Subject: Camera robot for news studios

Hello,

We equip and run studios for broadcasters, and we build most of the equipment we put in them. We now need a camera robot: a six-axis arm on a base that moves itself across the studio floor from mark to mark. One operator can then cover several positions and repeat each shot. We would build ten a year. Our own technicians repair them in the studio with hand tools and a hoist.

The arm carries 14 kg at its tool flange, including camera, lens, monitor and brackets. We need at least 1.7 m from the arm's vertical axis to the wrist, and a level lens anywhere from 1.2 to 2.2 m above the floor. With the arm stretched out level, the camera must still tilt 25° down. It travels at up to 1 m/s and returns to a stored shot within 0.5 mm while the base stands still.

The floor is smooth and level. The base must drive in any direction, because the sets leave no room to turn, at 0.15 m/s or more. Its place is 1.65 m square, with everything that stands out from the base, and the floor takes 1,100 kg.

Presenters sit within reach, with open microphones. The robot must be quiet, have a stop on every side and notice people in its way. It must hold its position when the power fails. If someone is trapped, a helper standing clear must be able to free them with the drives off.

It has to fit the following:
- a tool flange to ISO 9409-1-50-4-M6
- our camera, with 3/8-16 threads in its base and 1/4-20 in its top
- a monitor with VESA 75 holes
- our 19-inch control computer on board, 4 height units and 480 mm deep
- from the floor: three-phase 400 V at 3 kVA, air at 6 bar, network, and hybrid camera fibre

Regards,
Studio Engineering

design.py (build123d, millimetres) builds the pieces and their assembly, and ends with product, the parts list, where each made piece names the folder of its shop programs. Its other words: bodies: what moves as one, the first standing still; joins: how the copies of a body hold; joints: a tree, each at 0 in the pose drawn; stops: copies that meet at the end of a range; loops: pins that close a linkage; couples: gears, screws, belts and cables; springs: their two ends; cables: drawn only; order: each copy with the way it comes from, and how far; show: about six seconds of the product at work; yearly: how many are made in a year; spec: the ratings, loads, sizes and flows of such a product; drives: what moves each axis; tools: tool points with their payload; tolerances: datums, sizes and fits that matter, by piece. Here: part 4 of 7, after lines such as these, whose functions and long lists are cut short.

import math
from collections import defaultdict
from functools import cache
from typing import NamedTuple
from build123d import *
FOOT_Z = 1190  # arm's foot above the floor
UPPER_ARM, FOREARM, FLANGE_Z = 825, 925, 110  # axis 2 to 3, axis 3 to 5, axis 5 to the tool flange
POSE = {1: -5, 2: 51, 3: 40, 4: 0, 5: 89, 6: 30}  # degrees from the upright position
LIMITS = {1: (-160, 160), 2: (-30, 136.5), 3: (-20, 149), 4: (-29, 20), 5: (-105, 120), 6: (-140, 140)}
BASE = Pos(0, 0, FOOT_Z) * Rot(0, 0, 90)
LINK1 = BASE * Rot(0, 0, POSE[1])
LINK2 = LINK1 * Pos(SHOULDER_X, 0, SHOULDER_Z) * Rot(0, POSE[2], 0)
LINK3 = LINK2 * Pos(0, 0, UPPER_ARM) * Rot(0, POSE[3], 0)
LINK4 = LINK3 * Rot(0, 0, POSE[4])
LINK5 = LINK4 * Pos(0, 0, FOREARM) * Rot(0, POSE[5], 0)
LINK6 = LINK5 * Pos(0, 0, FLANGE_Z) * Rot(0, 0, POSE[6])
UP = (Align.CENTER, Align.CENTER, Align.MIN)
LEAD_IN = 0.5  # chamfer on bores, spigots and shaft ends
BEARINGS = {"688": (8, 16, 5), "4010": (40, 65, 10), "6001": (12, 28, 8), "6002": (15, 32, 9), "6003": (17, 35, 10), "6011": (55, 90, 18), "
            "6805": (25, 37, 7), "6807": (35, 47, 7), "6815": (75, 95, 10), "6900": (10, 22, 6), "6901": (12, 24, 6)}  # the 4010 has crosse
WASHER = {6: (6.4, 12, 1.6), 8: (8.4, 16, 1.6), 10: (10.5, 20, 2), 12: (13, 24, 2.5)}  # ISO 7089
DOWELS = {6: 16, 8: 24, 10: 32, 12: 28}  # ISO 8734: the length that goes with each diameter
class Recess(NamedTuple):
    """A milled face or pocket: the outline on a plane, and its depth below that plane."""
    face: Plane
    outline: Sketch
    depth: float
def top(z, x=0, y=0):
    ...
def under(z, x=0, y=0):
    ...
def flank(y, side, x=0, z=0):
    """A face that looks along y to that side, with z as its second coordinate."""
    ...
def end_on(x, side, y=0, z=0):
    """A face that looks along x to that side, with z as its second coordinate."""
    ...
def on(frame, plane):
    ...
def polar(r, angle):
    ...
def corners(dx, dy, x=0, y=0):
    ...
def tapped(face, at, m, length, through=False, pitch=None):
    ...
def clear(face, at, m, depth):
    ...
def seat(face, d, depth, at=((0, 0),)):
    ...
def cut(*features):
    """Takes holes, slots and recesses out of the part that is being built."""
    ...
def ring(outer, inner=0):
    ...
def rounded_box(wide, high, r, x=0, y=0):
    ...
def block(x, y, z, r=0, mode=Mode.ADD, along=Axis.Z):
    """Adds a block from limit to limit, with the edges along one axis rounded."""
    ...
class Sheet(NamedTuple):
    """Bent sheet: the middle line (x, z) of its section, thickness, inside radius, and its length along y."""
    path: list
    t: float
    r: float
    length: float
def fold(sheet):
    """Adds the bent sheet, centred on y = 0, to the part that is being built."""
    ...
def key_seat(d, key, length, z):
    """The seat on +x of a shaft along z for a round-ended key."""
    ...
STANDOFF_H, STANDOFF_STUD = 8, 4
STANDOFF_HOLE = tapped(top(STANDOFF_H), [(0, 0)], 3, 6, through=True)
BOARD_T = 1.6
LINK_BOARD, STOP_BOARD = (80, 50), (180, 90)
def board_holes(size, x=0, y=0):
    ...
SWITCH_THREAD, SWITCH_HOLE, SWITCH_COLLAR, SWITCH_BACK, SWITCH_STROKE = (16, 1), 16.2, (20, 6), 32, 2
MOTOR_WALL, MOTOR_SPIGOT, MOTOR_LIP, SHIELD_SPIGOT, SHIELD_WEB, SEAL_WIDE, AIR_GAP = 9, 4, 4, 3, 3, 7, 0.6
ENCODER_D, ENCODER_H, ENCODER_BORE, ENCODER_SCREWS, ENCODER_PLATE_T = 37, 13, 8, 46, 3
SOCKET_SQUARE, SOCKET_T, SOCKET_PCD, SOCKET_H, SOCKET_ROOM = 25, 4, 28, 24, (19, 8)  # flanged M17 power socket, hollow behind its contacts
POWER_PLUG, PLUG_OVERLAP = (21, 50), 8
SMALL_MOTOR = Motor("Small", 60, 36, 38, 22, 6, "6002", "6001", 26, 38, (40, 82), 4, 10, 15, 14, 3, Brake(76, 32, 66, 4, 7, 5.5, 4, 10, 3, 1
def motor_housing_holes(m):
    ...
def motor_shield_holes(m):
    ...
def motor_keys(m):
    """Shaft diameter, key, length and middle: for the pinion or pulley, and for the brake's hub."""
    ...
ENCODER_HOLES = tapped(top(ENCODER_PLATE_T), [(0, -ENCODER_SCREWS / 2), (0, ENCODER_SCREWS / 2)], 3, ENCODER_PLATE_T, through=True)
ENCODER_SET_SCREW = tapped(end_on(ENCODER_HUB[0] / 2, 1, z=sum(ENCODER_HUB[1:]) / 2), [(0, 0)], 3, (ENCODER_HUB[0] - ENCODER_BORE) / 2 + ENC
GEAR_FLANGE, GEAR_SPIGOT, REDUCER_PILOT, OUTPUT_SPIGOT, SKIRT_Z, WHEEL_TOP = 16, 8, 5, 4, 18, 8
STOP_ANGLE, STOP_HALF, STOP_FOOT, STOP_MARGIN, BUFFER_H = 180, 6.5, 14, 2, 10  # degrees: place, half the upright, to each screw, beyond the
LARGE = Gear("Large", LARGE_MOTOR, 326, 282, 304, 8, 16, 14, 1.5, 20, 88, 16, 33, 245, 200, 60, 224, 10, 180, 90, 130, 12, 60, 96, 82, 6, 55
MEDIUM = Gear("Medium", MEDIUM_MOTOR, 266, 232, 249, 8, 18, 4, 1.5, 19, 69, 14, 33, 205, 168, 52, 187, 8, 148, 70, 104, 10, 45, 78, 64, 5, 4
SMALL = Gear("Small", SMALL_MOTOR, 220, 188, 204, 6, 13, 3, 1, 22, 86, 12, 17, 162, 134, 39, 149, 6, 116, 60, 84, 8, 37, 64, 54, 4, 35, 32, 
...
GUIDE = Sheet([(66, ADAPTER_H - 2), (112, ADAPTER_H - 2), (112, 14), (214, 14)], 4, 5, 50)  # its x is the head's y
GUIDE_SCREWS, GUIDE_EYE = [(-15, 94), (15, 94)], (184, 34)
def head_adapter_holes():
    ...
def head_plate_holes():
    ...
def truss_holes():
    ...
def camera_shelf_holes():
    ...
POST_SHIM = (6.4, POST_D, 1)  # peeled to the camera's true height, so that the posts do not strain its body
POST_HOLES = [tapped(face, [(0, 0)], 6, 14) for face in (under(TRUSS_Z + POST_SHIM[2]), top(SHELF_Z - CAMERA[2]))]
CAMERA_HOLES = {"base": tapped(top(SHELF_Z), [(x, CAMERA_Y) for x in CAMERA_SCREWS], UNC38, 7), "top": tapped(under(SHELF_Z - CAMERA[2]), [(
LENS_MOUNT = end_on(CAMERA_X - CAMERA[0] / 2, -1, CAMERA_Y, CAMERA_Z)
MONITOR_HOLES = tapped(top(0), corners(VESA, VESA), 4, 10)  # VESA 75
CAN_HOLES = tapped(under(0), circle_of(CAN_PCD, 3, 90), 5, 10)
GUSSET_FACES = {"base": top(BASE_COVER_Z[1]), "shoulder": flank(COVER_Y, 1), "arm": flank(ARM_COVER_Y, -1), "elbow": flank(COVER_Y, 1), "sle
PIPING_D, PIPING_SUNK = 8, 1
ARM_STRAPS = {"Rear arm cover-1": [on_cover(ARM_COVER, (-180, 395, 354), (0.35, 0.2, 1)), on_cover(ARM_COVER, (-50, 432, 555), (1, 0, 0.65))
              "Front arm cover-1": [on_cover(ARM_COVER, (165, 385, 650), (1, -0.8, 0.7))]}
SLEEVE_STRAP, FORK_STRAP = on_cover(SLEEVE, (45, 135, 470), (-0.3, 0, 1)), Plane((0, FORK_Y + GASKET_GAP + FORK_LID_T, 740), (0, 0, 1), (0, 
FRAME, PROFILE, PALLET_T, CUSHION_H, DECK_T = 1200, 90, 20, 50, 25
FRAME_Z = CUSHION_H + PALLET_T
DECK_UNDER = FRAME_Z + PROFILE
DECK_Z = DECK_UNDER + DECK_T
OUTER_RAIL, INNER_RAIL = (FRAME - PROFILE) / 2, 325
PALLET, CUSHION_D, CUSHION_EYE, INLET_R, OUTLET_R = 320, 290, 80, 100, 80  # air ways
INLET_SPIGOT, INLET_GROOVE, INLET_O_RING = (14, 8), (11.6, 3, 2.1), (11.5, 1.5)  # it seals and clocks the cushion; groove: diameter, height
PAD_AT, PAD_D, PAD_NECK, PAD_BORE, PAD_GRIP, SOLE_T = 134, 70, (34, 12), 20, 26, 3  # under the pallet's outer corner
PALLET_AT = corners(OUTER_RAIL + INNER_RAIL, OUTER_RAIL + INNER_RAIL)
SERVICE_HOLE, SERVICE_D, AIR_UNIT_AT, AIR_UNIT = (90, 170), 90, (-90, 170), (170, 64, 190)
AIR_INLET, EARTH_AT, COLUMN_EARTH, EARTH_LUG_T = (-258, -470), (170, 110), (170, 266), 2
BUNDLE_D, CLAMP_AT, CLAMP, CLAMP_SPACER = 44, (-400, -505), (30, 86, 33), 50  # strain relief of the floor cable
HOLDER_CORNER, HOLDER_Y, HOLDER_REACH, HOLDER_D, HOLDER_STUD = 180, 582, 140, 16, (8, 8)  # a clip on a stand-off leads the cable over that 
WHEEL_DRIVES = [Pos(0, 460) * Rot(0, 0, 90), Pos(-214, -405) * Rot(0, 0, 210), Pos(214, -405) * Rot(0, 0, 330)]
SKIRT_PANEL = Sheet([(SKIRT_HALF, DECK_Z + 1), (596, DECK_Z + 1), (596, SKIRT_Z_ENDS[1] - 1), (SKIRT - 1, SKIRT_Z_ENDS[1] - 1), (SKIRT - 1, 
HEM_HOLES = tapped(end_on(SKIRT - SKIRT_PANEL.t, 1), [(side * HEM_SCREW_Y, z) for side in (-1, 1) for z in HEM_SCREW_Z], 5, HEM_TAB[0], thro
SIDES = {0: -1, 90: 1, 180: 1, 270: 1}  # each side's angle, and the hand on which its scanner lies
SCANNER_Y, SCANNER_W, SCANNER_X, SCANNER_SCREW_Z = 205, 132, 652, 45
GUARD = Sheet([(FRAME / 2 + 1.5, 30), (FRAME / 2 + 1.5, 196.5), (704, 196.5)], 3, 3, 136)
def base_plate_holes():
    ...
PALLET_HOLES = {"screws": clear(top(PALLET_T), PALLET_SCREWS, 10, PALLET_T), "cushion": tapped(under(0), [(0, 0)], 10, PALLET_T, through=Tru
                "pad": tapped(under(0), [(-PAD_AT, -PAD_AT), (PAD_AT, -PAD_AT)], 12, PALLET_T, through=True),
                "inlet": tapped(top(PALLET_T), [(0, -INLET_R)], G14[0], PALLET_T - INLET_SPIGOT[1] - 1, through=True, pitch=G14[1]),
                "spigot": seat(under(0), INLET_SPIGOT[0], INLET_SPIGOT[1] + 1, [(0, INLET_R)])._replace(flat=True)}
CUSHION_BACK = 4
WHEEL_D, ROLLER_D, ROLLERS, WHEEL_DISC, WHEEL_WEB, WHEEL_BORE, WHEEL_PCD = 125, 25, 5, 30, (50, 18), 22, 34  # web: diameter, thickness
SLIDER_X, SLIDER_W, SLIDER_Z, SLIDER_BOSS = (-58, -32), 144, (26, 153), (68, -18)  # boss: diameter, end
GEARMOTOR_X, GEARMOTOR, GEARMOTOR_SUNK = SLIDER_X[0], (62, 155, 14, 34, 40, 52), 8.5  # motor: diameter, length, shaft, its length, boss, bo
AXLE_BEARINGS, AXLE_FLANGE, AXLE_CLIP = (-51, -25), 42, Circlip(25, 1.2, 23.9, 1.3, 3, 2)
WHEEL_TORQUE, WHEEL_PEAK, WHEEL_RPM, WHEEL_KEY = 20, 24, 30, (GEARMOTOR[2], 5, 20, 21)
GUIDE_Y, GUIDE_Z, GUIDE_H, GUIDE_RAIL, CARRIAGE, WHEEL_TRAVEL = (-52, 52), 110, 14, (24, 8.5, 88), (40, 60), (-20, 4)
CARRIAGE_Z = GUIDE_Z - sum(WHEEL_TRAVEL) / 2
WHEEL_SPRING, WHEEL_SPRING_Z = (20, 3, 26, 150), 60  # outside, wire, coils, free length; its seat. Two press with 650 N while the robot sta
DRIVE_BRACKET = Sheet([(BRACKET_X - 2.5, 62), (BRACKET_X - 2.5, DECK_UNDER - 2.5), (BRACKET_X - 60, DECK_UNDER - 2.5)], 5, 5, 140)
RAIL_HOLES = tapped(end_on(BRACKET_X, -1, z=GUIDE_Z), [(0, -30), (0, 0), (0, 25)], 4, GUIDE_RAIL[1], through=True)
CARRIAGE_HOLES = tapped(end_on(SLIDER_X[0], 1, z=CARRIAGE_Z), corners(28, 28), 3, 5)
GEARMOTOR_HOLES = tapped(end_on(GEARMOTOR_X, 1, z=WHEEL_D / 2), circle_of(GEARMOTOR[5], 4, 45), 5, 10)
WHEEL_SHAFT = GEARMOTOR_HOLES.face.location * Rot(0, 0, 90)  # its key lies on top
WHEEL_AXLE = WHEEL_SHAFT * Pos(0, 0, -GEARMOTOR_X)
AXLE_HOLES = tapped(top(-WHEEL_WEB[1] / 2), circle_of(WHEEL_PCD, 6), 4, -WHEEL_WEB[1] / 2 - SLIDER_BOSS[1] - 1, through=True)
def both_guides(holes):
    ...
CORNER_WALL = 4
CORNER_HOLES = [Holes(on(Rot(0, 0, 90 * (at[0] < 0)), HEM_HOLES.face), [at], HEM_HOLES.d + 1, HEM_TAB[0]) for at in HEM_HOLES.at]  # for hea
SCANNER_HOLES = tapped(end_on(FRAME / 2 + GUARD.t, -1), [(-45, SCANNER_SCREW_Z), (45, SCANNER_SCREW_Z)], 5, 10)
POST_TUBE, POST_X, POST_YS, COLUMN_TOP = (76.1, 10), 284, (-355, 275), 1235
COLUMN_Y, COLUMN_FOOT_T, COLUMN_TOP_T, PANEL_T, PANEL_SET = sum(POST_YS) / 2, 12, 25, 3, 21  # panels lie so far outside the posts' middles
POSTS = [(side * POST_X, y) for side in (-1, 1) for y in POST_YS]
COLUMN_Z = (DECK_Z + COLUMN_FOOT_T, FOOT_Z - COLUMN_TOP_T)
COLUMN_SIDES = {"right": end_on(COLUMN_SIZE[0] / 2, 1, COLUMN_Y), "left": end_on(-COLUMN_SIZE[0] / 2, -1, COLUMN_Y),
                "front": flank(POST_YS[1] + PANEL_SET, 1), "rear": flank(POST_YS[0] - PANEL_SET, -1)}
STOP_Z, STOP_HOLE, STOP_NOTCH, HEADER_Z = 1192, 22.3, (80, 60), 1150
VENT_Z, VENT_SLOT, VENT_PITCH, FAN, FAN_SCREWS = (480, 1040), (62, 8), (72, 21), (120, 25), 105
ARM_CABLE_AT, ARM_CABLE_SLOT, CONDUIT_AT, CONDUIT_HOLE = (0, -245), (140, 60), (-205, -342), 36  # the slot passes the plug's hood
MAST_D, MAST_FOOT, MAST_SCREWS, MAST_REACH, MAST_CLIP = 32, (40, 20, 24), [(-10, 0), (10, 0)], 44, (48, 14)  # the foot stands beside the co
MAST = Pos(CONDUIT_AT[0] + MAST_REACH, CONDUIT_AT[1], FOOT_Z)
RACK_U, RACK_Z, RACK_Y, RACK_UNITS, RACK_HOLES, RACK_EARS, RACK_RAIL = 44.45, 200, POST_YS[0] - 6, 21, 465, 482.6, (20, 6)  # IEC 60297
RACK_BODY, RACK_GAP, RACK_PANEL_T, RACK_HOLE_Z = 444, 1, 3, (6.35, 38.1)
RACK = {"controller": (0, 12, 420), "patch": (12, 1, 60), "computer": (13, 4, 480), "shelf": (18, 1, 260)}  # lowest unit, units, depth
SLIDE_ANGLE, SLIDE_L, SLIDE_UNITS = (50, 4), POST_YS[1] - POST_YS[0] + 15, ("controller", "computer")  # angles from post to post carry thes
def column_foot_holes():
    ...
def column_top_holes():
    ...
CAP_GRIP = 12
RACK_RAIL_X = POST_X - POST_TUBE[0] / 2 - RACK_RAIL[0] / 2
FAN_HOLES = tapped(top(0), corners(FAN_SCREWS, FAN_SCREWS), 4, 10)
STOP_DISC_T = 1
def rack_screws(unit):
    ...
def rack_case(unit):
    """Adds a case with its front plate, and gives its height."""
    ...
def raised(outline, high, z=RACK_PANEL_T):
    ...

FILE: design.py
CONTROLLER_BAND, MAINS_AT, MAINS_PLUG = (110, 270), (-190, 514), (56, 28, 36)


@cache
def make_arm_controller():
    with BuildPart() as controller:
        high = rack_case("controller")
        cut(Recess(top(RACK_PANEL_T), rounded_box(430, CONTROLLER_BAND[1] - CONTROLLER_BAND[0], 3, y=sum(CONTROLLER_BAND) / 2), 30))
        for x in (-170, -95, -20):  # amplifier modules, two axes each
            raised(rounded_box(66, 190, 3, x, high - 130), 10)
            raised(rounded_box(10, 70, 3, x, high - 90), 26)
        raised(rounded_box(170, 190, 3, 120, high - 130), 6)  # processor and safety boards
        for x in (60, 100, 140, 180):
            raised(rounded_box(16, 40, 3, x, high - 75), 16)
        raised(rounded_box(110, 46, 6, -110, 56), 40)  # arm socket
        for x in (40, 110, 170):
            raised(Pos(x, 56) * ring(36), 26)
    return controller.part


@cache
def make_controller_cooler():
    with BuildPart() as cooler:
        raised(rounded_box(428, CONTROLLER_BAND[1] - CONTROLLER_BAND[0] - 2, 3, y=sum(CONTROLLER_BAND) / 2), 34, RACK_PANEL_T - 30)
        with Locations((0, sum(CONTROLLER_BAND) / 2, RACK_PANEL_T + 4)):
            with GridLocations(26, 0, 16, 1):
                Box(12, 130, 16, mode=Mode.SUBTRACT)
    return cooler.part


@cache
def make_mains_plug():
    """An angled plug, whose cable leaves to the side."""
    wide, high, out = MAINS_PLUG
    with BuildPart() as plug:
        extrude(rounded_box(wide, high, 6), amount=out, taper=2)
        extrude(end_on(0, 1, z=out / 2 + 4) * ring(20), amount=wide / 2 + 14)
    return plug.part


PATCH_PORTS = [(-195 + 26 * k, RACK_U / 2) for k in range(16)]


@cache
def make_patch_panel():
    with BuildPart() as patch:
        rack_case("patch")
        with Locations(*[(*p, RACK_PANEL_T) for p in PATCH_PORTS]):
            Cylinder(7, 10, align=UP)
    return patch.part


@cache
def make_computer():
    with BuildPart() as computer:
        high = rack_case("computer")
        raised(rounded_box(360, high - 14, 5, y=high / 2), 14)  # door
        with Locations((20, high / 2 - 8, RACK_PANEL_T + 14)):
            with GridLocations(0, 16, 1, 7):
                Box(250, 6, 8, mode=Mode.SUBTRACT)
        raised(Pos(0, high - 26) * ring(20), 20)  # lock
    return computer.part


@cache
def make_computer_handle():
    with BuildPart() as handle:
        block((-18, 18), (-80, 80), (0, 46), r=8, along=Axis.X)
        block((-20, 20), (-64, 64), (6, 34), r=4, along=Axis.X, mode=Mode.SUBTRACT)
    return handle.part


SHELF_TOP = RACK_U + 7
RACK_SHELF = Sheet([(1.5, 0.4), (1.5, SHELF_TOP - 1.5), (-RACK["shelf"][2], SHELF_TOP - 1.5)], 3, 3, RACK_EARS)  # x out of the rack, z up
DEVICES = {"supply": (-140, -95, (130, 150, 62)), "wheels": (45, -75, (110, 110, 84)), "safety": (160, -75, (90, 110, 92))}  # y and x on the shelf; wide, deep, high
STOP_BOARD_AT = (-205, 60)


def device_holes(name):
    return tapped(under(0), [(-DEVICES[name][2][1] / 3, 0), (DEVICES[name][2][1] / 3, 0)], 4, 8)


SHELF_STUDS = tapped(top(SHELF_TOP), [(STOP_BOARD_AT[0] + v, STOP_BOARD_AT[1] + u) for u, v in board_holes(STOP_BOARD)], 3, RACK_SHELF.t, through=True)


@cache
def make_rack_shelf():
    with BuildPart() as shelf:
        fold(RACK_SHELF)
        for side in (-1, 1):
            block((-400, 10), (side * RACK_BODY / 2, side * 300), (RACK_U - 0.4, 100), mode=Mode.SUBTRACT)
        cut(clear(end_on(RACK_SHELF.t, 1), rack_screws("shelf"), 6, RACK_SHELF.t), SHELF_STUDS,
            *[clear(top(SHELF_TOP, x, y), device_holes(name).at, 4, RACK_SHELF.t) for name, (y, x, _) in DEVICES.items()])
    return shelf.part


@cache
def make_device(name):
    """A small unit on the shelf, with its terminals toward +x."""
    wide, deep, high = DEVICES[name][2]
    with BuildPart() as device:
        block((-deep / 2, deep / 2), (-wide / 2, wide / 2), (0, high), r=3)
        with Locations((deep / 2, 0, high / 2)):
            with Locations(*[(0, (k - 1.5) * wide / 4.4, j * high / 3.4) for k in range(4) for j in (-1, 1)]):
                Box(20, wide / 5.5, high / 5)
        cut(device_holes(name))
    return device.part


@cache
def make_cable_duct():
    with BuildPart() as duct:
        block((-RACK_EARS / 2, RACK_EARS / 2), (-4, RACK_U + 12), (RACK_SHELF.t, RACK_SHELF.t + 42))
        block((-RACK_EARS, RACK_EARS), (-2, RACK_U + 10), (RACK_SHELF.t + 2, RACK_SHELF.t + 40), mode=Mode.SUBTRACT)
        for side in (-1, 1):
            block((side * RACK_BODY / 2, side * RACK_EARS), (-10, 80), (0, 8), mode=Mode.SUBTRACT)
        with Locations((0, RACK_U / 2, 24)):
            with GridLocations(40, 0, 11, 1):
                Box(12, 100, 24, mode=Mode.SUBTRACT)
    return duct.part


# ---------------------------------------------------------------- where each copy stands, and the order of assembly
PLACES, BODIES = defaultdict(list), defaultdict(list, stand=[])
JOINS, JOINTS, COUPLES, LOOPS, STOPS, SPRINGS, MOTOR_PARTS, MOTOR_FRAMES = [], [], [], [], [], [], {}, {}
SCREW_LENGTHS = (5, 6, 8, 10, 12, 16, 20, 25, 30, 35, 40, 45, 50, 55, 60, 65, 70, 80, 90, 100, 110, 120, 130)
HERE = Location()
X, Y, Z = Vector(1, 0, 0), Vector(0, 1, 0), Vector(0, 0, 1)


def point(frame, *at):
    return [round(v, 3) for v in (frame * Pos(*at)).position]


def heading(frame, way):
    return [round(v, 6) for v in (frame * Pos(way)).position - frame.position]


def join(how, first, *others):
    JOINS.extend([first, other, how] for other in others)


def joint(name, on, moves, frame, kind="hinge", way=Z, **more):
    JOINTS.append({"name": name, "type": kind, "on": on, "moves": moves, "at": point(frame, 0, 0, 0), "axis": heading(frame, way), **more})


class Bench(NamedTuple):
    """Steps of assembly, for copies that stand in one frame and, unless they say otherwise, move with one body."""
    body: str
    frame: Location
    steps: list

    def at(self, place, body=None):
        return Bench(body or self.body, self.frame * (place.location if isinstance(place, Plane) else place), self.steps)

    def aside(self):
        return self._replace(steps=[])

    def copy(self, piece, place=HERE, body=None):
        PLACES[piece].append(self.at(place).frame)
        name = f"{piece}-{len(PLACES[piece])}"
        BODIES[body or self.body].append(name)
        return name

    def step(self, copies, way=Z, travel=100):
        """The way is a direction, or a list of straight moves."""
        move = {"path": [heading(self.frame, leg) for leg in way]} if isinstance(way, list) else {"from": heading(self.frame, way), "travel": travel}
        self.steps.append({"put": copies, **(move if self.steps else {})})
        return copies

    def put(self, piece, place=HERE, way=Z, travel=100, body=None):
        return self.step([self.copy(piece, place, body)], way, travel)[0]

    def take(self, name, group, way=Z, travel=100):
        self.steps.append({"group": name, "steps": group.steps})
        self.step(["@" + name], way, travel)

    def fill(self, piece, holes, lift=0, travel=60, way=Z):
        """One copy in each of the holes."""
        face = self.at(holes.face)
        return face.step([face.copy(piece, Pos(*p, lift)) for p in holes.at], way, travel)

    def screw(self, holes, grip, head="Screw", reach=0, way=Z, length=None):
        """The longest stock screw that the thread takes. Those of the arm, the head and the wheel drives are set in thread locker."""
        spare = 1.5 * holes.pitch if holes.depth > holes.thread else -2 * (holes.thread < 1.5 * holes.d)
        length = length or max(n for n in SCREW_LENGTHS if n <= grip + holes.thread - spare)
        return self.fill(f"{head} M{holes.d}x{length}", holes, grip, length + 10 + reach, way)

    def washers(self, holes, grip):
        """Spreads the load of the screws on soft parts, and gives the grip with them."""
        self.fill(f"Washer M{holes.d}", holes, grip)
        return grip + WASHER[holes.d][2]

    def dowels(self, holes, owner):
        """Presses a dowel half way into each of the holes."""
        join("press", owner, *self.fill(f"Dowel {holes.d}x{DOWELS[holes.d]}", holes, -DOWELS[holes.d] / 2, 20))

    def switch(self, name, piece, at, thick):
        """A push button or a selector in a panel whose inner face is z = 0."""
        place = self.at(Pos(*at, thick))
        body, head = place.step([place.copy(f"{piece} body"), place.copy(f"{piece} head", body=name)])
        place.put(f"{piece} nut", Pos(0, 0, -thick), -Z, 40)
        if piece == "Push button":
            joint(name, self.body, name, place.frame, "slide", -Z, range=[0, SWITCH_STROKE])
            STOPS.append({"joint": name, "at": SWITCH_STROKE, "between": [head, body]})
        else:
            joint(name, self.body, name, place.frame)

    def bearing(self, size, z, inner_body, outer_body, way=Z, travel=100):
        return self.step([self.copy(f"Bearing {size} {ring}", Pos(0, 0, z), body) for ring, body in (("inner", inner_body), ("outer", outer_body))], way, travel)

    def key(self, d, size, length, z):
        seat = key_seat(d, size, length, z)
        return self.at(seat.face).put(f"Key {size}x{length}", Pos(0, 0, -seat.depth), travel=10)

    def board(self, piece, studs, angle=0):
        self.fill("Standoff", studs, travel=20)
        face = self.at(studs.face)
        board = face.put(piece, Pos(*[sum(v) / 4 for v in zip(*studs.at)], STANDOFF_H) * Rot(0, 0, angle), travel=50)
        face.screw(STANDOFF_HOLE._replace(at=studs.at), BOARD_T, length=6)
        return board

    def lid(self, name, piece, screws, studs=None, thick=LID_T):
        """An access cover on its gasket, with its link board if it has one."""
        self.at(screws.face).put(f"{piece.rsplit(' ', 1)[0]} gasket")
        cover = self.at(screws.face.offset(GASKET_GAP))
        group = cover.aside()
        if studs:
            group.put(piece)
            group.board("Link board", studs, 180)
            cover.take(name, group)
        else:
            cover.put(piece)
        self.screw(screws, GASKET_GAP + thick, "Button screw")


def fit_motor(place, m, axis):
    """Builds a motor aside, and gives that group and its shaft."""
    rotor, size, holes, motor = f"motor {axis}", m.name, motor_housing_holes(m), place.aside()
    housing = motor.put(f"{size} motor housing")
    windings = [motor.copy(f"{size} end winding", Pos(0, 0, z)) for z in (m.stack_z, m.stack_z - m.stack - m.winding)]
    stator = motor.step([motor.copy(f"{size} stator"), *windings], -Z, 130)[0]
    runner = motor.at(HERE, rotor).aside()
    shaft = runner.put(f"{size} motor shaft")
    magnets = runner.put(f"{size} rotor", way=-Z, travel=180)
    front = runner.bearing(m.front, m.wall_z, rotor, place.body)
    rear = runner.bearing(m.rear, m.rear_z + SHIELD_SPIGOT - BEARINGS[m.rear][2], rotor, place.body, -Z)
    motor.take(f"rotor {axis}", runner, -Z, 200)
    motor.put(f"{size} wave washer", Pos(0, 0, m.washer_z), -Z)
    motor.put(f"{size} motor shield", way=-Z)
    motor.screw(holes["shield"], m.rear_z - m.brake_z - 4.5)
    motor.at(HERE, rotor).key(*motor_keys(m)[1])
    brake = motor.at(under(m.brake_z))
    hub = brake.step([brake.copy(f"{size} brake hub", body=rotor), brake.copy(f"{size} brake disc", body=rotor), brake.copy(f"{size} brake plate"), brake.copy(f"{size} brake body")], travel=80)[0]
    plate = brake.at(Pos(0, 0, m.brake.length))
    plate.put(f"{size} encoder plate", travel=30)
    motor.screw(motor_shield_holes(m)["brake"], m.brake.length + ENCODER_PLATE_T, length=max(n for n in SCREW_LENGTHS if n < m.brake.length + ENCODER_PLATE_T + m.rear_z - m.brake_z))
    encoder = plate.at(Pos(0, 0, ENCODER_PLATE_T))
    encoder.put("Encoder disc", travel=30, body=rotor)
    encoder.at(HERE, rotor).fill("Set screw M3x4", ENCODER_SET_SCREW, travel=12)
    encoder.put("Encoder housing", travel=30)
    plate.screw(ENCODER_HOLES, 3, length=6)
    motor.at(holes["socket"].face).put("Angled socket flange" if m.angled else "Motor socket", travel=20)
    motor.screw(holes["socket"], SOCKET_T, length=10)
    if m.angled:
        motor.put("Angled socket head", m.mouth, Y, 20)
        motor.at(m.mouth).put("Power plug", travel=20)
    seal = motor.put(f"{size} shaft seal", under(MOTOR_SPIGOT), travel=60)
    motor.at(HERE, rotor).key(*motor_keys(m)[0])
    join("glue", housing, stator), join("glue", shaft, magnets, hub), join("press", shaft, front[0], rear[0]), join("press", housing, seal, front[1])
    joint(rotor, place.body, rotor, place.frame)
    MOTOR_PARTS[axis], MOTOR_FRAMES[axis] = [stator, magnets], (place.body, place.frame, m)
    return motor, shaft


def fit_plug(link, axis, *way):
    """Plugs a motor in once it is in its place. The way leads from beside the socket out of the link."""
    _, frame, m = MOTOR_FRAMES[axis]
    mouth = on(link.frame.inverse() * frame, m.mouth)
    link.put("Power plug", mouth, [mouth.z_dir * (PLUG_OVERLAP + 1), *way])


def fit_cartridge(face, g, axis, output, casting):
    """Builds the gear cartridge of an axis aside and bolts it on its casting. The output is the frame and body of the link that it turns."""
    place, size, holes, wheel_body = face.at(Rot(0, 0, MOTOR_ANGLE[axis])), g.name, gear_housing_holes(g), f"wheel {axis}"
    cartridge = place.aside()
    housing = cartridge.put(f"{size} gear housing")
    tube = cartridge.put("Balancer tube" if axis == 2 else f"{size} cable tube")
    if g is LARGE:
        join("press", housing, *cartridge.fill("Dowel 8x24", holes["tube dowels"], -26))
        cartridge.screw(TUBE_HOLES[0], g.floor - 8.5, length=16)
    else:
        join("press", housing, tube)
    if axis == 1:
        join("press", tube, cartridge.put("Large mouth bush", under(g.motor_z + 0.5), -Z, 30))
    else:
        join("press", tube, cartridge.put(f"{size} cable insert", Pos(0, 0, g.motor_z + 1) * Rot(0, 0, -MOTOR_ANGLE[axis]), -Z, 30))
    motor, shaft = fit_motor(cartridge.at(Pos(g.centres, 0, g.motor_z)), g.motor, axis)
    pinion = motor.put(f"{size} pinion", Pos(0, 0, g.motor.end_z), travel=30, body=f"motor {axis}")
    cartridge.take(f"motor {axis}", motor, -Z, 70)
    cartridge.screw(holes["motor"], g.motor.flange_t)
    cartridge.fill("Grease plug", holes["filler"], -0.5, 12)
    cartridge.fill("Relief plug", holes["vent"], -0.5, 12)
    reducer = cartridge.aside()
    meshed = reducer.at(Rot(0, 0, 0 if g.pinion % 2 else 180 / g.wheel), wheel_body)
    driven, driving = output.copy(f"{size} reducer output"), meshed.copy(f"{size} reducer input")
    case = reducer.copy(f"{size} reducer case")
    reducer.step([case, driven, driving, *[reducer.copy(f"{size} reducer bearing", Pos(0, 0, z)) for z in reducer_bearing_z(g)]])
    output._replace(steps=reducer.steps).dowels(reducer_output_dowel(g), driven)  # the anvil bears on the back of the output, so that no force passes the bearings
    reducer.dowels(reducer_case_dowel(g), case)
    reducer.put(f"{size} O-ring", Pos(0, 0, GEAR_FLANGE - REDUCER_PILOT + 2.55), -Z, 20)
    reducer.steps[-1] = {"put": reducer.steps[-1]["put"], "in_place": "opened"}  # stretched over the pilot into its groove
    wheel = meshed.put(f"{size} gear wheel", Pos(0, 0, WHEEL_TOP - g.wide), -Z, 30)
    meshed.screw(reducer_input_holes(g), g.wide - g.hub_screw - 0.5)
    join("press", wheel, meshed.put(f"{size} tube seal", Pos(0, 0, WHEEL_TOP - g.wide + LEAD_IN), -Z, 30))
    cartridge.take(f"reducer {axis}", reducer, travel=170)
    cartridge.screw(holes["reducer"], g.high / 2)
    join("press", tube, cartridge.put(f"{size} mouth bush", Pos(0, 0, TUBE_END if axis == 2 else g.tube_end), travel=30))
    if g.stop:
        stop = fit_stops(cartridge, g, housing, holes["stop"], holes["stop dowels"], [STOP_ANGLE])
        for hole in stop_holes(g.stop)[2:]:
            stop.fill(f"{size} buffer", hole, travel=12)
    mount = mount_cuts(g, HERE)
    place.dowels(mount["dowel"], casting)
    place.take(f"cartridge {axis}", cartridge, travel=260)
    place.screw(mount["screws"], GEAR_FLANGE - g.screw - 0.5)
    join("glue", shaft, pinion)  # keyed, and bonded with retaining compound
    joint(wheel_body, face.body, wheel_body, place.frame)
    COUPLES.append({"follows": wheel_body, "drive": f"axis {axis}", "ratio": -g.ratio if axis == 3 else g.ratio, "between": [driving, driven], "unit": True})
    COUPLES.append({"follows": f"motor {axis}", "drive": wheel_body, "ratio": -g.wheel / g.pinion, "between": [pinion, wheel]})
    return tube


def fit_stops(bench, g, owner, screws, dowels, angles):
    """Pins and screws stop blocks on at those angles, and gives the place of the last."""
    bench.dowels(dowels, owner)
    for angle in angles:
        place = bench.at(screws.face).at(Rot(0, 0, angle))
        place.put(f"{g.name} stop block")
    bench.screw(screws, g.stop.foot, reach=60)
    return place


def fit_platform(stand):
    holes = base_plate_holes()
    stand.put("Base plate")
    level = FRAME_Z + PROFILE / 2
    for side in (-1, 1):
        stand.put("Side rail", Pos(side * OUTER_RAIL, 0, level) * Rot(0, 0, 90), -Z)
        stand.put("Cross rail", Pos(side * INNER_RAIL, 0, level) * Rot(0, 0, 90), -Z)
        stand.put("Cross rail", Pos(0, side * OUTER_RAIL, level), -Z)
    for k, (x, y) in enumerate(PALLET_AT, 1):
        corner = stand.at(Pos(x, y) * Rot(0, 0, 0 if y > 0 else 180)).aside()
        pallet = corner.at(Pos(0, 0, CUSHION_H))
        pallet.put("Cushion pallet")
        pallet.fill("Flow valve", PALLET_HOLES["inlet"])
        bag = corner.aside()
        bag.put("Air cushion")
        bag.steps.append({"put": [bag.copy("Inlet O-ring", Pos(0, -INLET_R, CUSHION_H + INLET_GROOVE[1] + INLET_GROOVE[2] / 2))], "in_place": "opened"})  # stretched into its groove
        corner.take(f"cushion {k}", bag, -Z)
        pallet.screw(PALLET_HOLES["cushion"], pallet.washers(PALLET_HOLES["cushion"], CUSHION_BACK), reach=40)
        stand.take(f"pallet {k}", corner, -Z)
    stand.put("Floor reader", Pos(0, -OUTER_RAIL), -Z)
    stand.screw(holes["frame"], PROFILE + PALLET_T, reach=50)
    feet = corners(*[OUTER_RAIL + INNER_RAIL + 2 * PAD_AT] * 2)
    pads = stand.step([stand.copy("Standing pad", Pos(*p)) for p in feet], -Z)
    stand.screw(PALLET_HOLES["pad"]._replace(face=under(CUSHION_H), at=feet), PAD_GRIP, reach=20)
    for pad, sole in zip(pads, stand.step([stand.copy("Pad sole", Pos(*p)) for p in feet], -Z)):
        join("glue", pad, sole)
    for k, place in enumerate(WHEEL_DRIVES, 1):
        fit_wheel_drive(stand.at(place), k)
    stand.screw(holes["drives"], DRIVE_BRACKET.t, reach=150, length=25)
    stand.put("Air unit", Pos(*AIR_UNIT_AT, DECK_Z))
    stand.screw(holes["air"], 4)
    for face in (top(DECK_Z, *AIR_INLET), under(DECK_UNDER, *AIR_INLET)):
        stand.at(face).put("Air fitting")
    stand.fill("Earth lug", holes["earth"])
    stand.screw(holes["earth"], EARTH_LUG_T)
    join("press", "Base plate-1", stand.put("Deck grommet", Pos(*SERVICE_HOLE, DECK_Z)))
    clamp = stand.at(Pos(*CLAMP_AT, DECK_Z))
    clamp.put("Clamp spacer")
    clamp.put("Clamp half", Pos(0, 0, CLAMP_SPACER))
    clamp.put("Clamp half", under(CLAMP_SPACER + 2 * CLAMP[2]))
    stand.screw(holes["clamp"], stand.washers(holes["clamp"], CLAMP_SPACER + 2 * CLAMP[2]))


def fit_wheel_drive(place, k):
    drive, slide, wheel = place.aside(), f"slider {k}", f"road wheel {k}"
    drive.put("Drive bracket")
    for y in GUIDE_Y:
        guide = drive.at(Pos(0, y))
        rail, carriage = guide.step([guide.copy("Guide rail"), guide.copy("Guide carriage", body=slide)], X)
        guide.screw(RAIL_HOLES, DRIVE_BRACKET.t)
    slider = drive.at(HERE, slide)
    hub = slider.aside()
    hub.put("Wheel slider")
    axle = hub.at(WHEEL_AXLE, wheel)
    runner = axle.aside()
    journal = runner.put("Wheel axle")  # it stands on its flange, and each bearing is pressed on by its inner ring
    front = runner.bearing("6805", AXLE_BEARINGS[1], wheel, slide, -Z, 50)
    axle.take(f"axle {k}", runner)
    rear = axle.bearing("6805", AXLE_BEARINGS[0], wheel, slide, -Z, 30)
    join("press", journal, front[0], rear[0])
    axle.steps.append({"put": [axle.copy("Axle circlip", Pos(0, 0, AXLE_BEARINGS[0] - AXLE_CLIP.groove_wide))], "in_place": "opened"})
    slider.take(f"hub {k}", hub, X)
    slider.screw(CARRIAGE_HOLES._replace(at=both_guides(CARRIAGE_HOLES)), SLIDER_X[1] - SLIDER_X[0])
    motor = slider.aside()
    MOTOR_PARTS[wheel] = motor.step([motor.copy("Gear motor"), motor.copy("Gear motor shaft", body=wheel)])
    motor.at(WHEEL_SHAFT, wheel).key(*WHEEL_KEY)
    slider.take(f"gear motor {k}", motor, -X)
    slider.screw(GEARMOTOR_HOLES, SLIDER_BOSS[1] - GEARMOTOR_SUNK - GEARMOTOR_X)
    slider.put("Omni wheel", way=X, body=wheel)
    slider.at(WHEEL_AXLE, wheel).screw(AXLE_HOLES, WHEEL_WEB[1])
    middle = sum(SLIDER_X) / 2
    for y in GUIDE_Y:
        spring = slider.put("Wheel spring", Pos(middle, y, WHEEL_SPRING_Z))
        SPRINGS.append({"copy": spring, "from": [slide, point(place.frame, middle, y, WHEEL_SPRING_Z)], "to": ["stand", point(place.frame, middle, y, DECK_UNDER)]})
    place.take(f"wheel drive {k}", drive, -Z, 200)
    joint(slide, "stand", slide, place.frame * Pos(SLIDER_X[0], 0, CARRIAGE_Z), "slide", range=list(WHEEL_TRAVEL))  # the wheel follows the floor when the cushions lift
    joint(wheel, slide, wheel, place.frame * Pos(0, 0, WHEEL_D / 2), way=X)  # the rollers turn too, and are drawn in one with the wheel
    STOPS.extend({"joint": slide, "at": end, "between": [carriage, rail]} for end in WHEEL_TRAVEL)

def fit_column(stand):
    column, middle = stand.aside(), sum(COLUMN_Z) / 2
    foot = column.put("Column foot")
    posts = column.step([column.copy("Column post", Pos(*p, COLUMN_Z[0])) for p in POSTS])
    rails = column.step([column.copy("Rack rail", flank(RACK_Y, 1, -RACK_RAIL_X, middle)), column.copy("Rack rail", flank(RACK_Y + RACK_RAIL[1], -1, RACK_RAIL_X, middle))], -Y)
    for side, rail, pair in zip((-1, 1), rails, (posts[:2], posts[2:])):
        join("weld", rail, pair[0])
        for unit in SLIDE_UNITS:
            corner = Pos(side * (POST_X - POST_TUBE[0] / 2), POST_YS[0] + SLIDE_L / 2, rack_frame(unit).origin.Z + RACK_GAP - SLIDE_ANGLE[1])
            join("weld", column.put("Slide angle", corner * Rot(0, 0, 90 + 90 * side), X * -side), rail, *pair, *[foot] * (unit == "controller"))
    join("weld", foot, *posts, *rails), join("weld", column.put("Column top"), *posts, *rails)
    stand.take("column", column, travel=1200)
    holes = base_plate_holes()["column"]
    for side in (-1, 1):
        stand.screw(holes._replace(at=[p for p in holes.at if side * p[0] > 0]), COLUMN_FOOT_T, way=[Z * 50, X * 120 * side])
    stand.put("Earth lug", Pos(*COLUMN_EARTH, COLUMN_Z[0]) * Rot(0, 0, 180))
    stand.screw(column_foot_holes()["earth"], EARTH_LUG_T, length=12)
    join("press", "Column top-1", stand.put("Arm cable grommet", Pos(*ARM_CABLE_AT, FOOT_Z)), stand.put("Conduit grommet", Pos(*CONDUIT_AT, FOOT_Z)))
    stand.fill("Post cap", column_top_holes()["caps"])
    stand.screw(column_top_holes()["caps"], CAP_GRIP, reach=40, length=30)


def fit_mast(stand):
    mast = stand.at(MAST)
    mast.put("Mast foot")
    mast.put("Mast clip", Pos(0, 0, MAST_FOOT[2]))
    stand.screw(column_top_holes()["mast"], MAST_FOOT[2] + MAST_CLIP[1])


def rack_frame(unit):
    return flank(RACK_Y, -1, z=RACK_Z + RACK[unit][0] * RACK_U)


SHELF = Pos(0, RACK_Y, rack_frame("shelf").origin.Z) * Rot(0, 0, -90)


def fit_rack(stand):
    for unit, parts in (("controller", ["Arm controller", "Controller cooler"]), ("patch", ["Patch panel"]), ("computer", ["Computer"])):
        front = stand.at(rack_frame(unit))
        handles = [front.copy("Computer handle", Pos(side * 203, 2 * RACK_U, RACK_PANEL_T)) for side in (-1, 1) if unit == "computer"]
        plugs = [front.copy("Mains plug", Pos(*MAINS_AT, RACK_PANEL_T))] if unit == "controller" else []
        front.step([front.copy(part) for part in parts] + handles + plugs, travel=550)
        front.screw(tapped(top(0), rack_screws(unit), 6, RACK_RAIL[1], through=True), RACK_PANEL_T, "Button screw", 40)
    shelf = stand.at(SHELF).aside()
    tray = shelf.put("Rack shelf")
    for name, piece in (("supply", "Power supply"), ("wheels", "Wheel controller"), ("safety", "Safety controller")):
        device = shelf.at(Pos(DEVICES[name][1], DEVICES[name][0], SHELF_TOP))
        device.put(piece)
        device.screw(device_holes(name), RACK_SHELF.t, "Button screw")
    shelf.board("Stop board", SHELF_STUDS, 90)
    stand.take("shelf", shelf, -Y, 320)
    front = stand.at(rack_frame("shelf"))
    front.screw(tapped(top(0), rack_screws("shelf"), 6, RACK_RAIL[1], through=True), RACK_SHELF.t, "Button screw", 40)
    join("glue", tray, front.put("Cable duct"))  # its cover snaps off, and is drawn in one with it


def fit_panels(stand):
    for k, (name, face) in enumerate(COLUMN_SIDES.items(), 1):
        side = stand.at(face)
        group = side.aside()
        group.put({"front": "Front panel", "rear": "Header panel"}.get(name, "Side panel"))
        for z in VENT_Z if name in ("left", "right") else ():
            group.put("Fan", Pos(0, z), -Z)
            group.at(Pos(0, z)).screw(FAN_HOLES, PANEL_T, "Button screw")
        group.put("Stop disc", Pos(0, STOP_Z, PANEL_T))
        button = group.at(Pos(0, STOP_Z, PANEL_T + STOP_DISC_T))
        button.step([button.copy("Stop button body"), button.copy("Stop button head", body=f"stop button {k}")])
        button.put("Stop button nut", way=-Z)
        button.put("Stop button contacts", way=-Z)
        joint(f"stop button {k}", "stand", f"stop button {k}", button.frame, "slide", -Z, range=[0, 5])  # it latches at the end, and a twist frees it
        STOPS.append({"joint": f"stop button {k}", "at": 5, "between": [f"Stop button head-{k}", f"Stop button body-{k}"]})
        side.take(f"{name} panel", group)
        for holes in (column_foot_holes(), column_top_holes()):
            if name in holes:
                stand.screw(holes[name], PANEL_T, "Button screw")


def fit_skirt(stand):
    holes = base_plate_holes()
    for angle in SIDES:
        corner = stand.at(Rot(0, 0, angle)).aside()
        join("press", corner.put("Holder corner" if angle == HOLDER_CORNER else "Skirt corner"), *[corner.fill("Corner insert", hole, travel=20)[0] for hole in CORNER_HOLES])
        stand.take(f"corner {angle}", corner, travel=260)
    stand.screw(holes["corners"], stand.washers(holes["corners"], CORNER_WALL), "Button screw", 50)
    for angle, hand in SIDES.items():
        side = stand.at(Rot(0, 0, angle))
        scanner = side.at(Pos(0, hand * SCANNER_Y)).aside()
        scanner.put("Scanner guard")
        scanner.step([scanner.copy("Scanner body"), scanner.copy("Scanner hood")], X)
        scanner.screw(SCANNER_HOLES, GUARD.t)
        side.take(f"scanner {angle}", scanner, X)
        stand.screw(holes[f"guard {angle}"], GUARD.t, reach=100)
        panel_piece = side.put("Right skirt panel" if hand > 0 else "Left skirt panel", travel=260)
        join("glue", panel_piece, side.put("Bumper"))
        side.screw(HEM_HOLES, SKIRT_PANEL.t, "Button screw")
    stand.screw(holes["skirt"], SKIRT_PANEL.t, "Button screw", 50)
    stand.fill("Bundle holder", holes["holder"], travel=80)


def fit_base(stand):
    top_holes, base = column_top_holes(), stand.at(BASE)
    join("press", "Column top-1", *stand.fill("Dowel 12x30", top_holes["dowels"], -18))
    base.put("Base")
    stand.screw(top_holes["arm"], FOOT_T - SPOT_FACE)
    screws = base_cuts()["plate screws"]
    base.at(screws.face).put("Connector gasket")
    plate = base.at(screws.face.offset(GASKET_GAP)).aside()
    plate.put("Connector plate")
    plate.put("Arm connector", Pos(*CONNECTOR_AT, LID_T))
    plate.screw(CONNECTOR_HOLES, 4, length=8)
    plate.board("Link board", board_studs(LINK_BOARD, *BASE_BOARD_AT), 180)
    socket = plate.at(Pos(*LEAD_SOCKET_AT, LID_T))
    socket.put("Release socket")
    socket.put("Release socket nut", Pos(0, 0, -LID_T), -Z, 40)
    socket.put("Release plug", Pos(0, 0, LEAD_SOCKET[1]))
    base.take("connector plate", plate, -X, 120)
    base.screw(screws, GASKET_GAP + LID_T, "Button screw", 60)
    return base


def fit_release(stand):
    box = stand.at(Pos(*RELEASE_BOX_AT, DECK_Z)).aside()
    case = box.put("Release box")
    cover = box.at(RELEASE_SCREWS.face).aside()
    cover.put("Release lid")
    cover.switch("brake selector", "Selector", SELECTOR_AT, LID_T)
    cover.switch("release button", "Push button", RELEASE_AT, LID_T)
    box.take("release lid", cover)
    box.screw(RELEASE_SCREWS, LID_T, "Button screw")
    stand.take("release box", box)
    join("rests", case, "Base plate-1")


def fit_link(link, piece, g, axis, cuts, frame, reach, gussets=None):
    """Sets a casting, with its stop blocks, on the output of a cartridge."""
    group, hub = link.aside(), link.at(frame)
    casting = group.put(piece)
    if g.stop:
        fit_stops(group, g, casting, cuts[f"axis {axis} stops"], cuts[f"axis {axis} stop dowels"], stop_angles(axis, g.stop))
    if axis == 2:
        fit_stops(group, MEDIUM, casting, cuts["axis 3 stops"], cuts["axis 3 stop dowels"], stop_angles(3, MEDIUM.stop))
        join("press", casting, *group.fill("Hole plug", ARM_CLAMP_HOLES._replace(face=flank(ARM_ROOM[0][0], 1))))
        join("glue", casting, *group.step([group.copy("Cable saddle", flank(ARM_ROOM[0][0], 1, SADDLE_X, z)) for z in SADDLE_Z], [Y * 20, X * -SADDLE_X, Y * 200]))
        join("press", casting, group.put("Anchor pin", Pos(0, 0, SPRING_ANCHOR) * ACROSS * Pos(0, 0, CRANK_Z + CRANK_T), Y))
    if gussets:
        name = "arm" if axis == 2 else "sleeve"
        gussets[name] = fit_gusset(group, name, casting)
    hub.take(piece.lower(), group, travel=150)
    hub.screw(reducer_output_holes(g), hub.washers(reducer_output_holes(g), hub_grip(g, axis)), reach=reach)
    return casting


def fit_rod_end(place, ball_body):
    """Screws a rod end in with its lock nut. The place is the middle of its eye, and the shank points to +z."""
    eye = place.aside()
    eye.step([eye.copy("Rod end"), eye.copy("Rod end ball", body=ball_body)])
    eye.put("Lock nut", Pos(0, 0, (CAN_ENDS[0] if ball_body == "upper arm" else ROD_SHORT) - EYE_NUT[1]))
    place.take(f"{place.body} end", eye, -Z)


def fit_balancer(shoulder, arm, tube, casting):
    hub = shoulder.at(AXIS2)
    hub.put("Tube shim", Pos(0, 0, TUBE_BEARING_Z - TUBE_SHIM[2]), travel=130, body=arm.body)
    inner, outer = hub.bearing("6011", TUBE_BEARING_Z, shoulder.body, arm.body, travel=130)
    join("press", tube, inner), join("press", casting, outer)
    hub.put("Crank spacer", travel=130)
    crank = hub.at(Pos(0, 0, CRANK_Z) * Rot(0, 0, 180)).aside()
    lever_piece = crank.put("Balancer crank")
    join("press", lever_piece, crank.put("Spring pin", Pos(0, CRANK_THROW, CRANK_T)))
    hub.take("crank", crank, travel=130)
    crank = crank._replace(steps=hub.steps)
    crank.screw(CRANK_HOLES["pinch"], CRANK_HUB + CRANK_SLIT / 2)
    join("clamp", lever_piece, tube)
    hub.steps.append({"put": [hub.copy("Circlip", Pos(0, 0, CRANK_Z + CRANK_T))], "in_place": "opened"})
    pin, anchor = Vector(point(crank.frame, 0, CRANK_THROW, SPRING_Z - CRANK_Z)), Vector(point(arm.frame, 0, SIDE_Y + SPRING_Z, SPRING_ANCHOR))
    can = Bench("balancer can", Plane(anchor, heading(arm.frame, Y), pin - anchor).location, [])
    can.put("Spring can")
    join("press", can.put("Can gland"), can.put("Gland bush", Pos(0, 0, CAN_ENDS[1])))
    spring = can.put("Balancer spring", Pos(0, 0, PISTON_Z), -Z, 500)
    rod = can.at(HERE, "balancer rod").aside()
    rod.put("Pull rod", Pos(0, 0, ROD_Z))
    rod.put("Spring piston", Pos(0, 0, PISTON_Z), -Z)
    rod.at(Pos(0, 0, ROD_Z)).screw(PULL_ROD_HOLES[0], PISTON_GRIP)
    for hole in can_screws(CAN_SCREW_Z[1]):
        can.screw(hole, CAN_TUBE[1])
    can.take("pull rod", rod, -Z, 600)
    can.put("Can cap", way=-Z)  # under a press, against the spring
    for hole in can_screws(CAN_SCREW_Z[0]):
        can.screw(hole, CAN_TUBE[1])
    fit_rod_end(can, arm.body)
    fit_rod_end(can.at(under(BALANCER_SPAN), rod.body), shoulder.body)
    arm.take("balancer", can, Y, 150)
    for link, holes, shank in ((crank, CRANK_HOLES["pin screw"], CRANK_SHANK), (arm, upper_arm_cuts()["anchor screw"], ANCHOR_SHANK)):
        grip = shank + 1 + PIN_COLLAR[1] + EYE_WIDE
        link.fill("Pin washer", holes, grip)
        link.screw(holes, grip + PIN_WASHER[2])
    joint(can.body, arm.body, can.body, can.frame, way=X)
    joint(rod.body, can.body, rod.body, can.frame * Pos(0, 0, CAN_ENDS[1]), "slide")
    LOOPS.append({"between": [rod.body, shoulder.body], "at": list(pin), "axis": heading(arm.frame, Y)})
    SPRINGS.append({"copy": spring, "from": [rod.body, point(can.frame, 0, 0, PISTON_Z)], "to": [can.body, point(can.frame, 0, 0, PISTON_Z + SPRING_FITTED)]})


def fit_gear_shaft(place, body, mesh=0):
    """A sleeve with two bearings, a shaft and its mitre gear, screwed into the wrist on a shim."""
    group, name = place.aside(), body.split()[0].capitalize()
    sleeve, runner = group.put(f"{name} sleeve"), group.at(Rot(0, 0, mesh), body)
    journal = group.aside()
    shaft = journal.put(f"{name} shaft", Rot(0, 0, mesh), body=body)
    rings = [journal.bearing("6900", SLEEVE_END[body] - BEARINGS["6900"][2], body, place.body, -Z, 70)]
    group.take(f"{body} journal", journal)
    rings.append(group.bearing("6900", SLEEVE_START, body, place.body, -Z, 20))
    for key in gear_shaft_keys(body):
        runner.key(*key)
    gear = runner.put("Mitre gear", way=-Z, travel=30)
    place.put("Sleeve shim", Pos(0, 0, SLEEVE_SEAT))
    place.take(body, group)
    place.screw(wrist_body_holes()[body]._replace(face=top(SLEEVE_SEAT)), SLEEVE_FLANGE[2] - SLEEVE_SEAT, reach=40)
    join("glue", shaft, gear), join("press", shaft, *[inner for inner, _ in rings])
    joint(body, place.body, body, place.frame)
    return sleeve, shaft, gear


def fit_bend(forearm, wrist):
    """Builds the reducer of axis 5 in through the left tine, and gives its input shaft."""
    w, cup, tine = BEND_WAVE, wrist.at(flank(BEND_Y, 1)), forearm.at(flank(BEND_Y, 1, z=FOREARM))
    journal = cup.aside()
    trunnion = journal.put("Trunnion")
    join("press", trunnion, journal.bearing("6815", TRUNNION_COLLAR[2], wrist.body, forearm.body, travel=20)[0])
    cup.take("trunnion", journal)
    flexspline = cup.put("Bend flexspline")
    cup.put("Cup clamp")
    wrist.screw(wrist_body_holes()["cup"], CUP_BOSS_T + CUP_CLAMP_T, reach=40)
    cup.put("Pilot shim", Pos(0, 0, PILOT_FLOOR_Z))
    cover, runner = tine.aside(), tine.at(HERE, "bend shaft").aside()
    cover.put("Bend cover")
    shaft = runner.put("Bend shaft")
    outboard = runner.bearing("6901", INPUT_BEARING_Z[0], runner.body, forearm.body, travel=40)
    for key in BEND_SHAFT_KEYS:
        runner.key(*key)
    generator = runner.put("Bend wave generator", way=-Z, travel=50)
    inboard = runner.bearing("688", PILOT_BEARING_Z[0], runner.body, wrist.body, -Z, 20)
    cover.take("bend shaft", runner, -Z)
    cover.put("Bend circular spline", way=-Z)
    cover.screw(bend_cover_holes()["spline"], w.spline_z[1] - w.spline_z[0])
    tine.take("bend cover", cover)
    forearm.screw(wrist_fork_cuts()["axis 5 tine screws"], CARRIER_T, reach=20)
    join("glue", "Wrist body-1", trunnion), join("glue", shaft, generator), join("press", shaft, outboard[0], inboard[0])
    joint(runner.body, forearm.body, runner.body, tine.frame)
    COUPLES.append({"follows": runner.body, "drive": "axis 5", "ratio": -w.ratio, "between": [generator, flexspline], "unit": True})
    return shaft


def fit_roll(wrist, flange):
    """Builds the shaft and the reducer of axis 6 into the wrist's nose, and gives the shaft's mitre gear."""
    w, holes, mesh = ROLL_WAVE, wrist_body_holes(), 180 / MITRE_TEETH
    _, shaft, gear = fit_gear_shaft(wrist, "roll shaft", mesh)
    generator = wrist.at(Rot(0, 0, mesh), "roll shaft").put("Roll wave generator", under(ROLL_Z))
    nose = wrist.aside()
    output = flange._replace(steps=nose.steps)
    cup = output.at(Pos(0, 0, -FLANGE_Z))
    output.dowels(tool_flange_holes()["dowel"], output.put("Tool flange"))
    nose.put("Roll cap", Pos(0, 0, NOSE_END), -Z)
    cup.put("Inner ring shim", Pos(0, 0, NOSE_END), -Z)
    nose.bearing("4010", ROLLER_Z, flange.body, wrist.body, -Z)
    cup.put("Cup seat", way=-Z)
    flexspline = cup.put("Roll flexspline", under(ROLL_Z), -Z)
    output.screw(tool_flange_holes()["cup"], ROLLER_Z - ROLL_Z + CUP_BOSS_T, reach=30)
    nose.put("Outer ring shim", Pos(0, 0, ROLLER_FLOOR_Z), -Z)
    nose.put("Roll housing", way=-Z)
    nose.put("Roll circular spline", under(ROLL_Z), -Z)
    nose.screw(roll_housing_holes()["spline"], w.spline_z[1] - w.spline_z[0])
    wrist.dowels(holes["nose dowel"], "Wrist body-1")
    wrist.take("nose", nose)
    wrist.screw(holes["nose screws"], NOSE_END + ROLL_CAP_T - WRIST_END)
    join("glue", shaft, generator)
    COUPLES.append({"follows": "roll shaft", "drive": "axis 6", "ratio": -w.ratio, "between": [generator, flexspline], "unit": True})
    return gear


def fit_wrist(forearm, wrist, flange):
    cuts, tube_cuts = wrist_fork_cuts(), forearm_tube_cuts()
    join("press", "Forearm tube-1", *forearm.fill("Dowel 8x24", tube_cuts["dowels"], -13))
    forearm.put("Wrist fork")
    for side in (-1, 1):
        forearm.screw(tube_cuts["screws"]._replace(at=[p for p in JOIN_SCREWS if side * p[1] > 0]), JOIN_T, way=[Z * 42, Y * 60 * side])
    wrist._replace(frame=forearm.frame).step([wrist.copy("Wrist body")], Z, 150)
    bend_shaft = fit_bend(forearm, wrist)
    idler = wrist.at(flank(0, -1))
    sleeve, idler_shaft, idler_gear = fit_gear_shaft(idler, "idler")
    tine = forearm.at(flank(-BAY_Y, -1, z=FOREARM))
    carrier = tine.aside()
    carrier.put("Bearing carrier")
    carrier.put("Preload shim", Pos(0, 0, BEARINGS["6807"][2] - CARRIER_SPIGOT), -Z, 20)
    join("press", sleeve, carrier.bearing("6807", -CARRIER_SPIGOT, wrist.body, forearm.body, -Z, 20)[0])
    tine.take("bearing carrier", carrier)
    forearm.screw(cuts["axis 6 tine screws"], CARRIER_T, reach=20, length=16)
    roll_gear = fit_roll(wrist, flange)
    COUPLES.append({"follows": "idler", "drive": "roll shaft", "ratio": -1, "between": [idler_gear, roll_gear]})

    for axis, side in BELT_SIDE.items():
        seat = forearm.at(flank(side * BAY_Y, side, z=MOTOR_Z[axis]))
        motor, shaft = fit_motor(seat.at(Rot(0, 0, 180)), SMALL_MOTOR, axis)
        motor.put("Motor plate", Rot(0, 0, 180), travel=40)
        motor.screw(MOTOR_PLATE_HOLES, SMALL_MOTOR.flange_t)
        pulley = motor.put("Motor pulley", Pos(0, 0, SMALL_MOTOR.end_z), travel=30, body=f"motor {axis}")
        seat.take(f"motor {axis}", motor, travel=170)
        forearm.screw(cuts[f"axis {axis} motor screws"], MOTOR_PLATE_T, reach=20)
        fit_plug(forearm, axis, Y * -24 * side, Z * 22.5, Y * -120 * side)
        follower, far, far_shaft = ("bend shaft", forearm.at(flank(0, 1, z=FOREARM)), bend_shaft) if axis == 5 else ("idler", idler, idler_shaft)
        far_pulley = far.put("Plain pulley", Pos(0, 0, PULLEY_Y), travel=30, body=follower)
        belt = forearm.copy("Bend belt" if axis == 5 else "Roll belt", flank(side * (PULLEY_Y + PULLEY_W / 2), side, z=(FOREARM + MOTOR_Z[axis]) / 2))
        forearm.steps.append({"put": [belt], "in_place": "wound"})  # an endless belt, looped over both pulleys and then tensioned
        join("glue", shaft, pulley), join("glue", far_shaft, far_pulley)  # keys carry the torque, and retaining compound holds them on
        COUPLES.append({"follows": f"motor {axis}", "drive": follower, "between": [pulley, far_pulley], "belt": belt})
    forearm.board("Link board", cuts["board"])
    for axis in BELT_SIDE:
        forearm.lid("", "Belt lid", cuts[f"axis {axis} lid screws"], thick=FORK_LID_T)


def fit_head(head):
    head.put("Head adapter")
    head.screw(tool_flange_holes()["tool"], ADAPTER_FLOOR, reach=90, length=20)
    head.put("Head plate")
    head.screw(head_adapter_holes()["plate"], HEAD_PLATE_T - 7)
    truss = head.at(Pos(0, TRUSS_Y))
    truss.put("Camera truss")
    truss.screw(truss_holes()["top"], HEAD_PLATE_T - 7)
    can = truss.at(flank(-TRUSS_T / 2, -1, z=CAN_Z)).at(Rot(0, 0, 180))
    can.put("Fibre adapter")
    can.screw(CAN_HOLES, TRUSS_T)
    head.put("Camera shelf")
    truss.screw(truss_holes()["bottom"], SHELF_T)
    camera = head.aside()
    camera.step([camera.copy("Camera"), camera.copy("Lens", LENS_MOUNT)])
    camera.fill("Camera stud", CAMERA_HOLES["top"])
    camera.step([camera.copy("Camera post", Pos(x, POST_Y)) for x in CAMERA_SCREWS], -Z)
    head.take("camera", camera, Y, 200)
    head.fill("Camera screw", CAMERA_HOLES["base"], SHELF_T)
    head.step([head.copy("Post shim", Pos(x, POST_Y, TRUSS_Z)) for x in CAMERA_SCREWS], Y)
    for x in CAMERA_SCREWS:
        head.at(Pos(x, POST_Y)).screw(POST_HOLES[0], HEAD_PLATE_T - 7 + POST_SHIM[2])
    head.put("Monitor bracket", Pos(0, CAMERA_Y))
    head.screw(camera_shelf_holes()["bracket"], head.washers(camera_shelf_holes()["bracket"], MONITOR_BRACKET.t))
    monitor = head.at(end_on(MONITOR_X, 1, CAMERA_Y, MONITOR_Z))
    monitor.step([monitor.copy("Monitor"), monitor.copy("Tally lamp")], -Z)
    monitor.screw(MONITOR_HOLES, MONITOR_BRACKET.t)
    guide = head.put("Cable guide", Rot(0, 0, 90), Y)
    head.screw(head_plate_holes()["guide"], GUIDE.t)
    join("press", guide, head.put("Guide grommet", under(GUIDE.path[-1][1] - GUIDE.t / 2, 0, GUIDE_EYE[0]), -Z, 20))


def fit_gusset(link, name, casting):
    gusset_piece = link.at(GUSSET_FACES[name]).put(f"{name.capitalize()} gusset", travel=150)
    join("glue", gusset_piece, casting)  # it is wrapped round and pressed on hook tape, which is stuck to the metal
    return gusset_piece


def fit_cover(link, gusset_piece, halves):
    """Two halves, each with its place and its way in."""
    first, second = [link.put(piece, place, way, 500) for piece, place, way in halves]
    join("sew", first, second), join("sew", gusset_piece, *([second] if link.body == "shoulder" else [first, second]))  # each seam is a sewn-in zip, which opens


def fit_dress(base, shoulder, arm, elbow, forearm):
    """The piping of the covers, and the straps that carry the camera's conduits."""
    for link, piece, cover in ((base, "Base piping", "Base cover-1"), (base.at(Rot(0, 0, 180)), "Base piping", "Base cover-2"), (shoulder, "Neck piping", "Right shoulder cover-1"),
                               (shoulder, "Shoulder piping", "Right shoulder cover-1"), (shoulder, "Crown piping", "Right shoulder cover-1"), (shoulder, "Collar piping", "Left shoulder cover-1"),
                               (arm, "Lower arm piping", "Rear arm cover-1"), (arm, "Upper arm piping", "Rear arm cover-1"), (elbow, "Elbow piping", "Upper elbow cover-1")):
        cord = link.copy(piece)
        link.steps.append({"put": [cord], "in_place": "wound"})
        join("sew", cover, cord)
    for link, cover, faces in (*[(arm, *entry) for entry in ARM_STRAPS.items()], (forearm, "Forearm sleeve-1", [SLEEVE_STRAP])):
        join("sew", cover, *[link.at(face.offset(-PIPING_SUNK)).put("Conduit strap", travel=40) for face in faces])
    join("glue", "Belt lid-1", forearm.at(FORK_STRAP).put("Conduit strap", travel=40))

def lay_out():
    """Builds the robot from the floor up, and gives the order of assembly."""
    stand = Bench("stand", HERE, [])
    shoulder, arm, elbow, forearm, wrist, head = [stand.at(frame, body) for frame, body in LINKS]
    fit_platform(stand)
    fit_column(stand)
    fit_rack(stand)
    base = fit_base(stand)
    fit_mast(stand)
    fit_cartridge(base.at(AXIS1), LARGE, 1, shoulder.at(AXIS1), "Base-1")
    gussets = {"base": fit_gusset(base, "base", "Base-1")}

    cuts = shoulder_cuts()
    casting = fit_link(shoulder, "Shoulder", LARGE, 1, cuts, AXIS1, 320)
    join("press", casting, *shoulder.step([shoulder.copy("Access plug", Pos(x, y, access_lip_z(x, y))) for x, y in cuts["access"].at], travel=150))
    tube = fit_cartridge(shoulder.at(AXIS2), LARGE, 2, arm.at(ACROSS), casting)
    shoulder.lid("shoulder lid", "Shoulder lid", cuts["side screws"], board_studs(LINK_BOARD, *SHOULDER_BOARD_AT))
    gussets["shoulder"] = fit_gusset(shoulder, "shoulder", "Large gear housing-2")

    arm_cuts = upper_arm_cuts()
    casting = fit_link(arm, "Upper arm", LARGE, 2, arm_cuts, ACROSS, 130, gussets)
    cuts, joint3 = elbow_cuts(), elbow.aside()
    joint3.put("Elbow")
    fit_cartridge(joint3.at(ACROSS), MEDIUM, 3, arm.at(AXIS3), "Elbow-1")
    fit_cartridge(joint3.at(AXIS4), SMALL, 4, forearm.at(AXIS4), "Elbow-1")
    fit_plug(joint3, 4, Vector(polar(-40, MOTOR_ANGLE[4])), X * -100, Y * -260)
    joint3.lid("elbow lid", "Elbow lid", cuts["side screws"], board_studs(LINK_BOARD))
    gussets["elbow"] = fit_gusset(joint3, "elbow", "Medium gear housing-1")
    elbow.take("elbow", joint3, -Y, 150)
    hub, screws = arm.at(AXIS3), reducer_output_holes(MEDIUM)
    hub.screw(screws, hub.washers(screws, hub_grip(MEDIUM, 3)), reach=140)
    fit_balancer(shoulder, arm, tube, casting)
    arm.lid("", "Upper arm lid", arm_cuts["side screws"])

    fit_link(forearm, "Forearm tube", SMALL, 4, forearm_tube_cuts(), AXIS4, 280, gussets)
    fit_wrist(forearm, wrist, head)
    fit_head(head)

    turned = Rot(0, 0, 180)
    fit_cover(base, gussets["base"], [("Base cover", HERE, X), ("Base cover", turned, -X)])
    fit_cover(shoulder, gussets["shoulder"], [("Right shoulder cover", HERE, -Y), ("Left shoulder cover", HERE, Z)])
    fit_cover(arm, gussets["arm"], [("Front arm cover", HERE, X), ("Rear arm cover", HERE, -X)])
    fit_cover(elbow, gussets["elbow"], [("Lower elbow cover", HERE, X), ("Upper elbow cover", HERE, -X)])
    fit_cover(forearm, gussets["sleeve"], [("Forearm sleeve", HERE, X), ("Forearm sleeve", turned, -X)])
    fit_dress(base, shoulder, arm, elbow, forearm)
    fit_panels(stand)
    fit_skirt(stand)
    fit_release(stand)
    return stand.steps


LINKS = [(LINK1, "shoulder"), (LINK2, "upper arm"), (LINK3, "elbow"), (LINK4, "forearm"), (LINK5, "wrist"), (LINK6, "head")]
for axis, (frame, body) in enumerate(LINKS, 1):
    joint(f"axis {axis}", LINKS[axis - 2][1] if axis > 1 else "stand", body, frame, way=Y if axis in (2, 3, 5) else Z, range=[limit - POSE[axis] for limit in LIMITS[axis]])
ORDER = lay_out()


# ---------------------------------------------------------------- cables
FLOOR, IN_BASE, IN_SHOULDER, IN_ARM, IN_ELBOW, IN_FOREARM, _, ON_HEAD = ("stand", HERE), ("stand", BASE), *[(body, frame) for frame, body in LINKS]
TRUNK_D, LEAD_D, HYBRID_D, WRAP_D, WRAP_PITCH, POWER_BEND = 8, 4, 11, 5, 28, 25
SPIRAL_D, SPIRAL_R, SPIRAL_TURNS, SPIRAL_PITCH = 6, 22, 36, 7  # the lead of the release box
POWER, SIGNAL, BLACK_LEAD, GREY_LEAD, AIR_HOSE, EARTH = "orange rubber", "#6a3d9a rubber", "black rubber", "#c8c8c0 plastic", "#3f62b0 plastic", "#7fb822 rubber"
CABLES = []


def cable(d, finish, *legs):
    """Each leg is a body with its frame, then points in that frame. A point of six numbers carries its direction."""
    stations = [(body, Vector(point(frame, *p[:3])), Vector(heading(frame, Vector(p[3:]))) if p[3:] else None) for (body, frame), *points in legs for p in points]
    through = []
    for k, (body, at, way) in enumerate(stations):
        before, after = stations[max(k - 1, 0)][1], stations[min(k + 1, len(stations) - 1)][1]
        way = way or sum((step.normalized() for step in (at - before, after - at) if step.length), Vector())
        through.append([body, [round(v, 1) for v in at], [round(v, 3) for v in way.normalized()]])
    CABLES.append({"d": d, "finish": finish, "through": through})
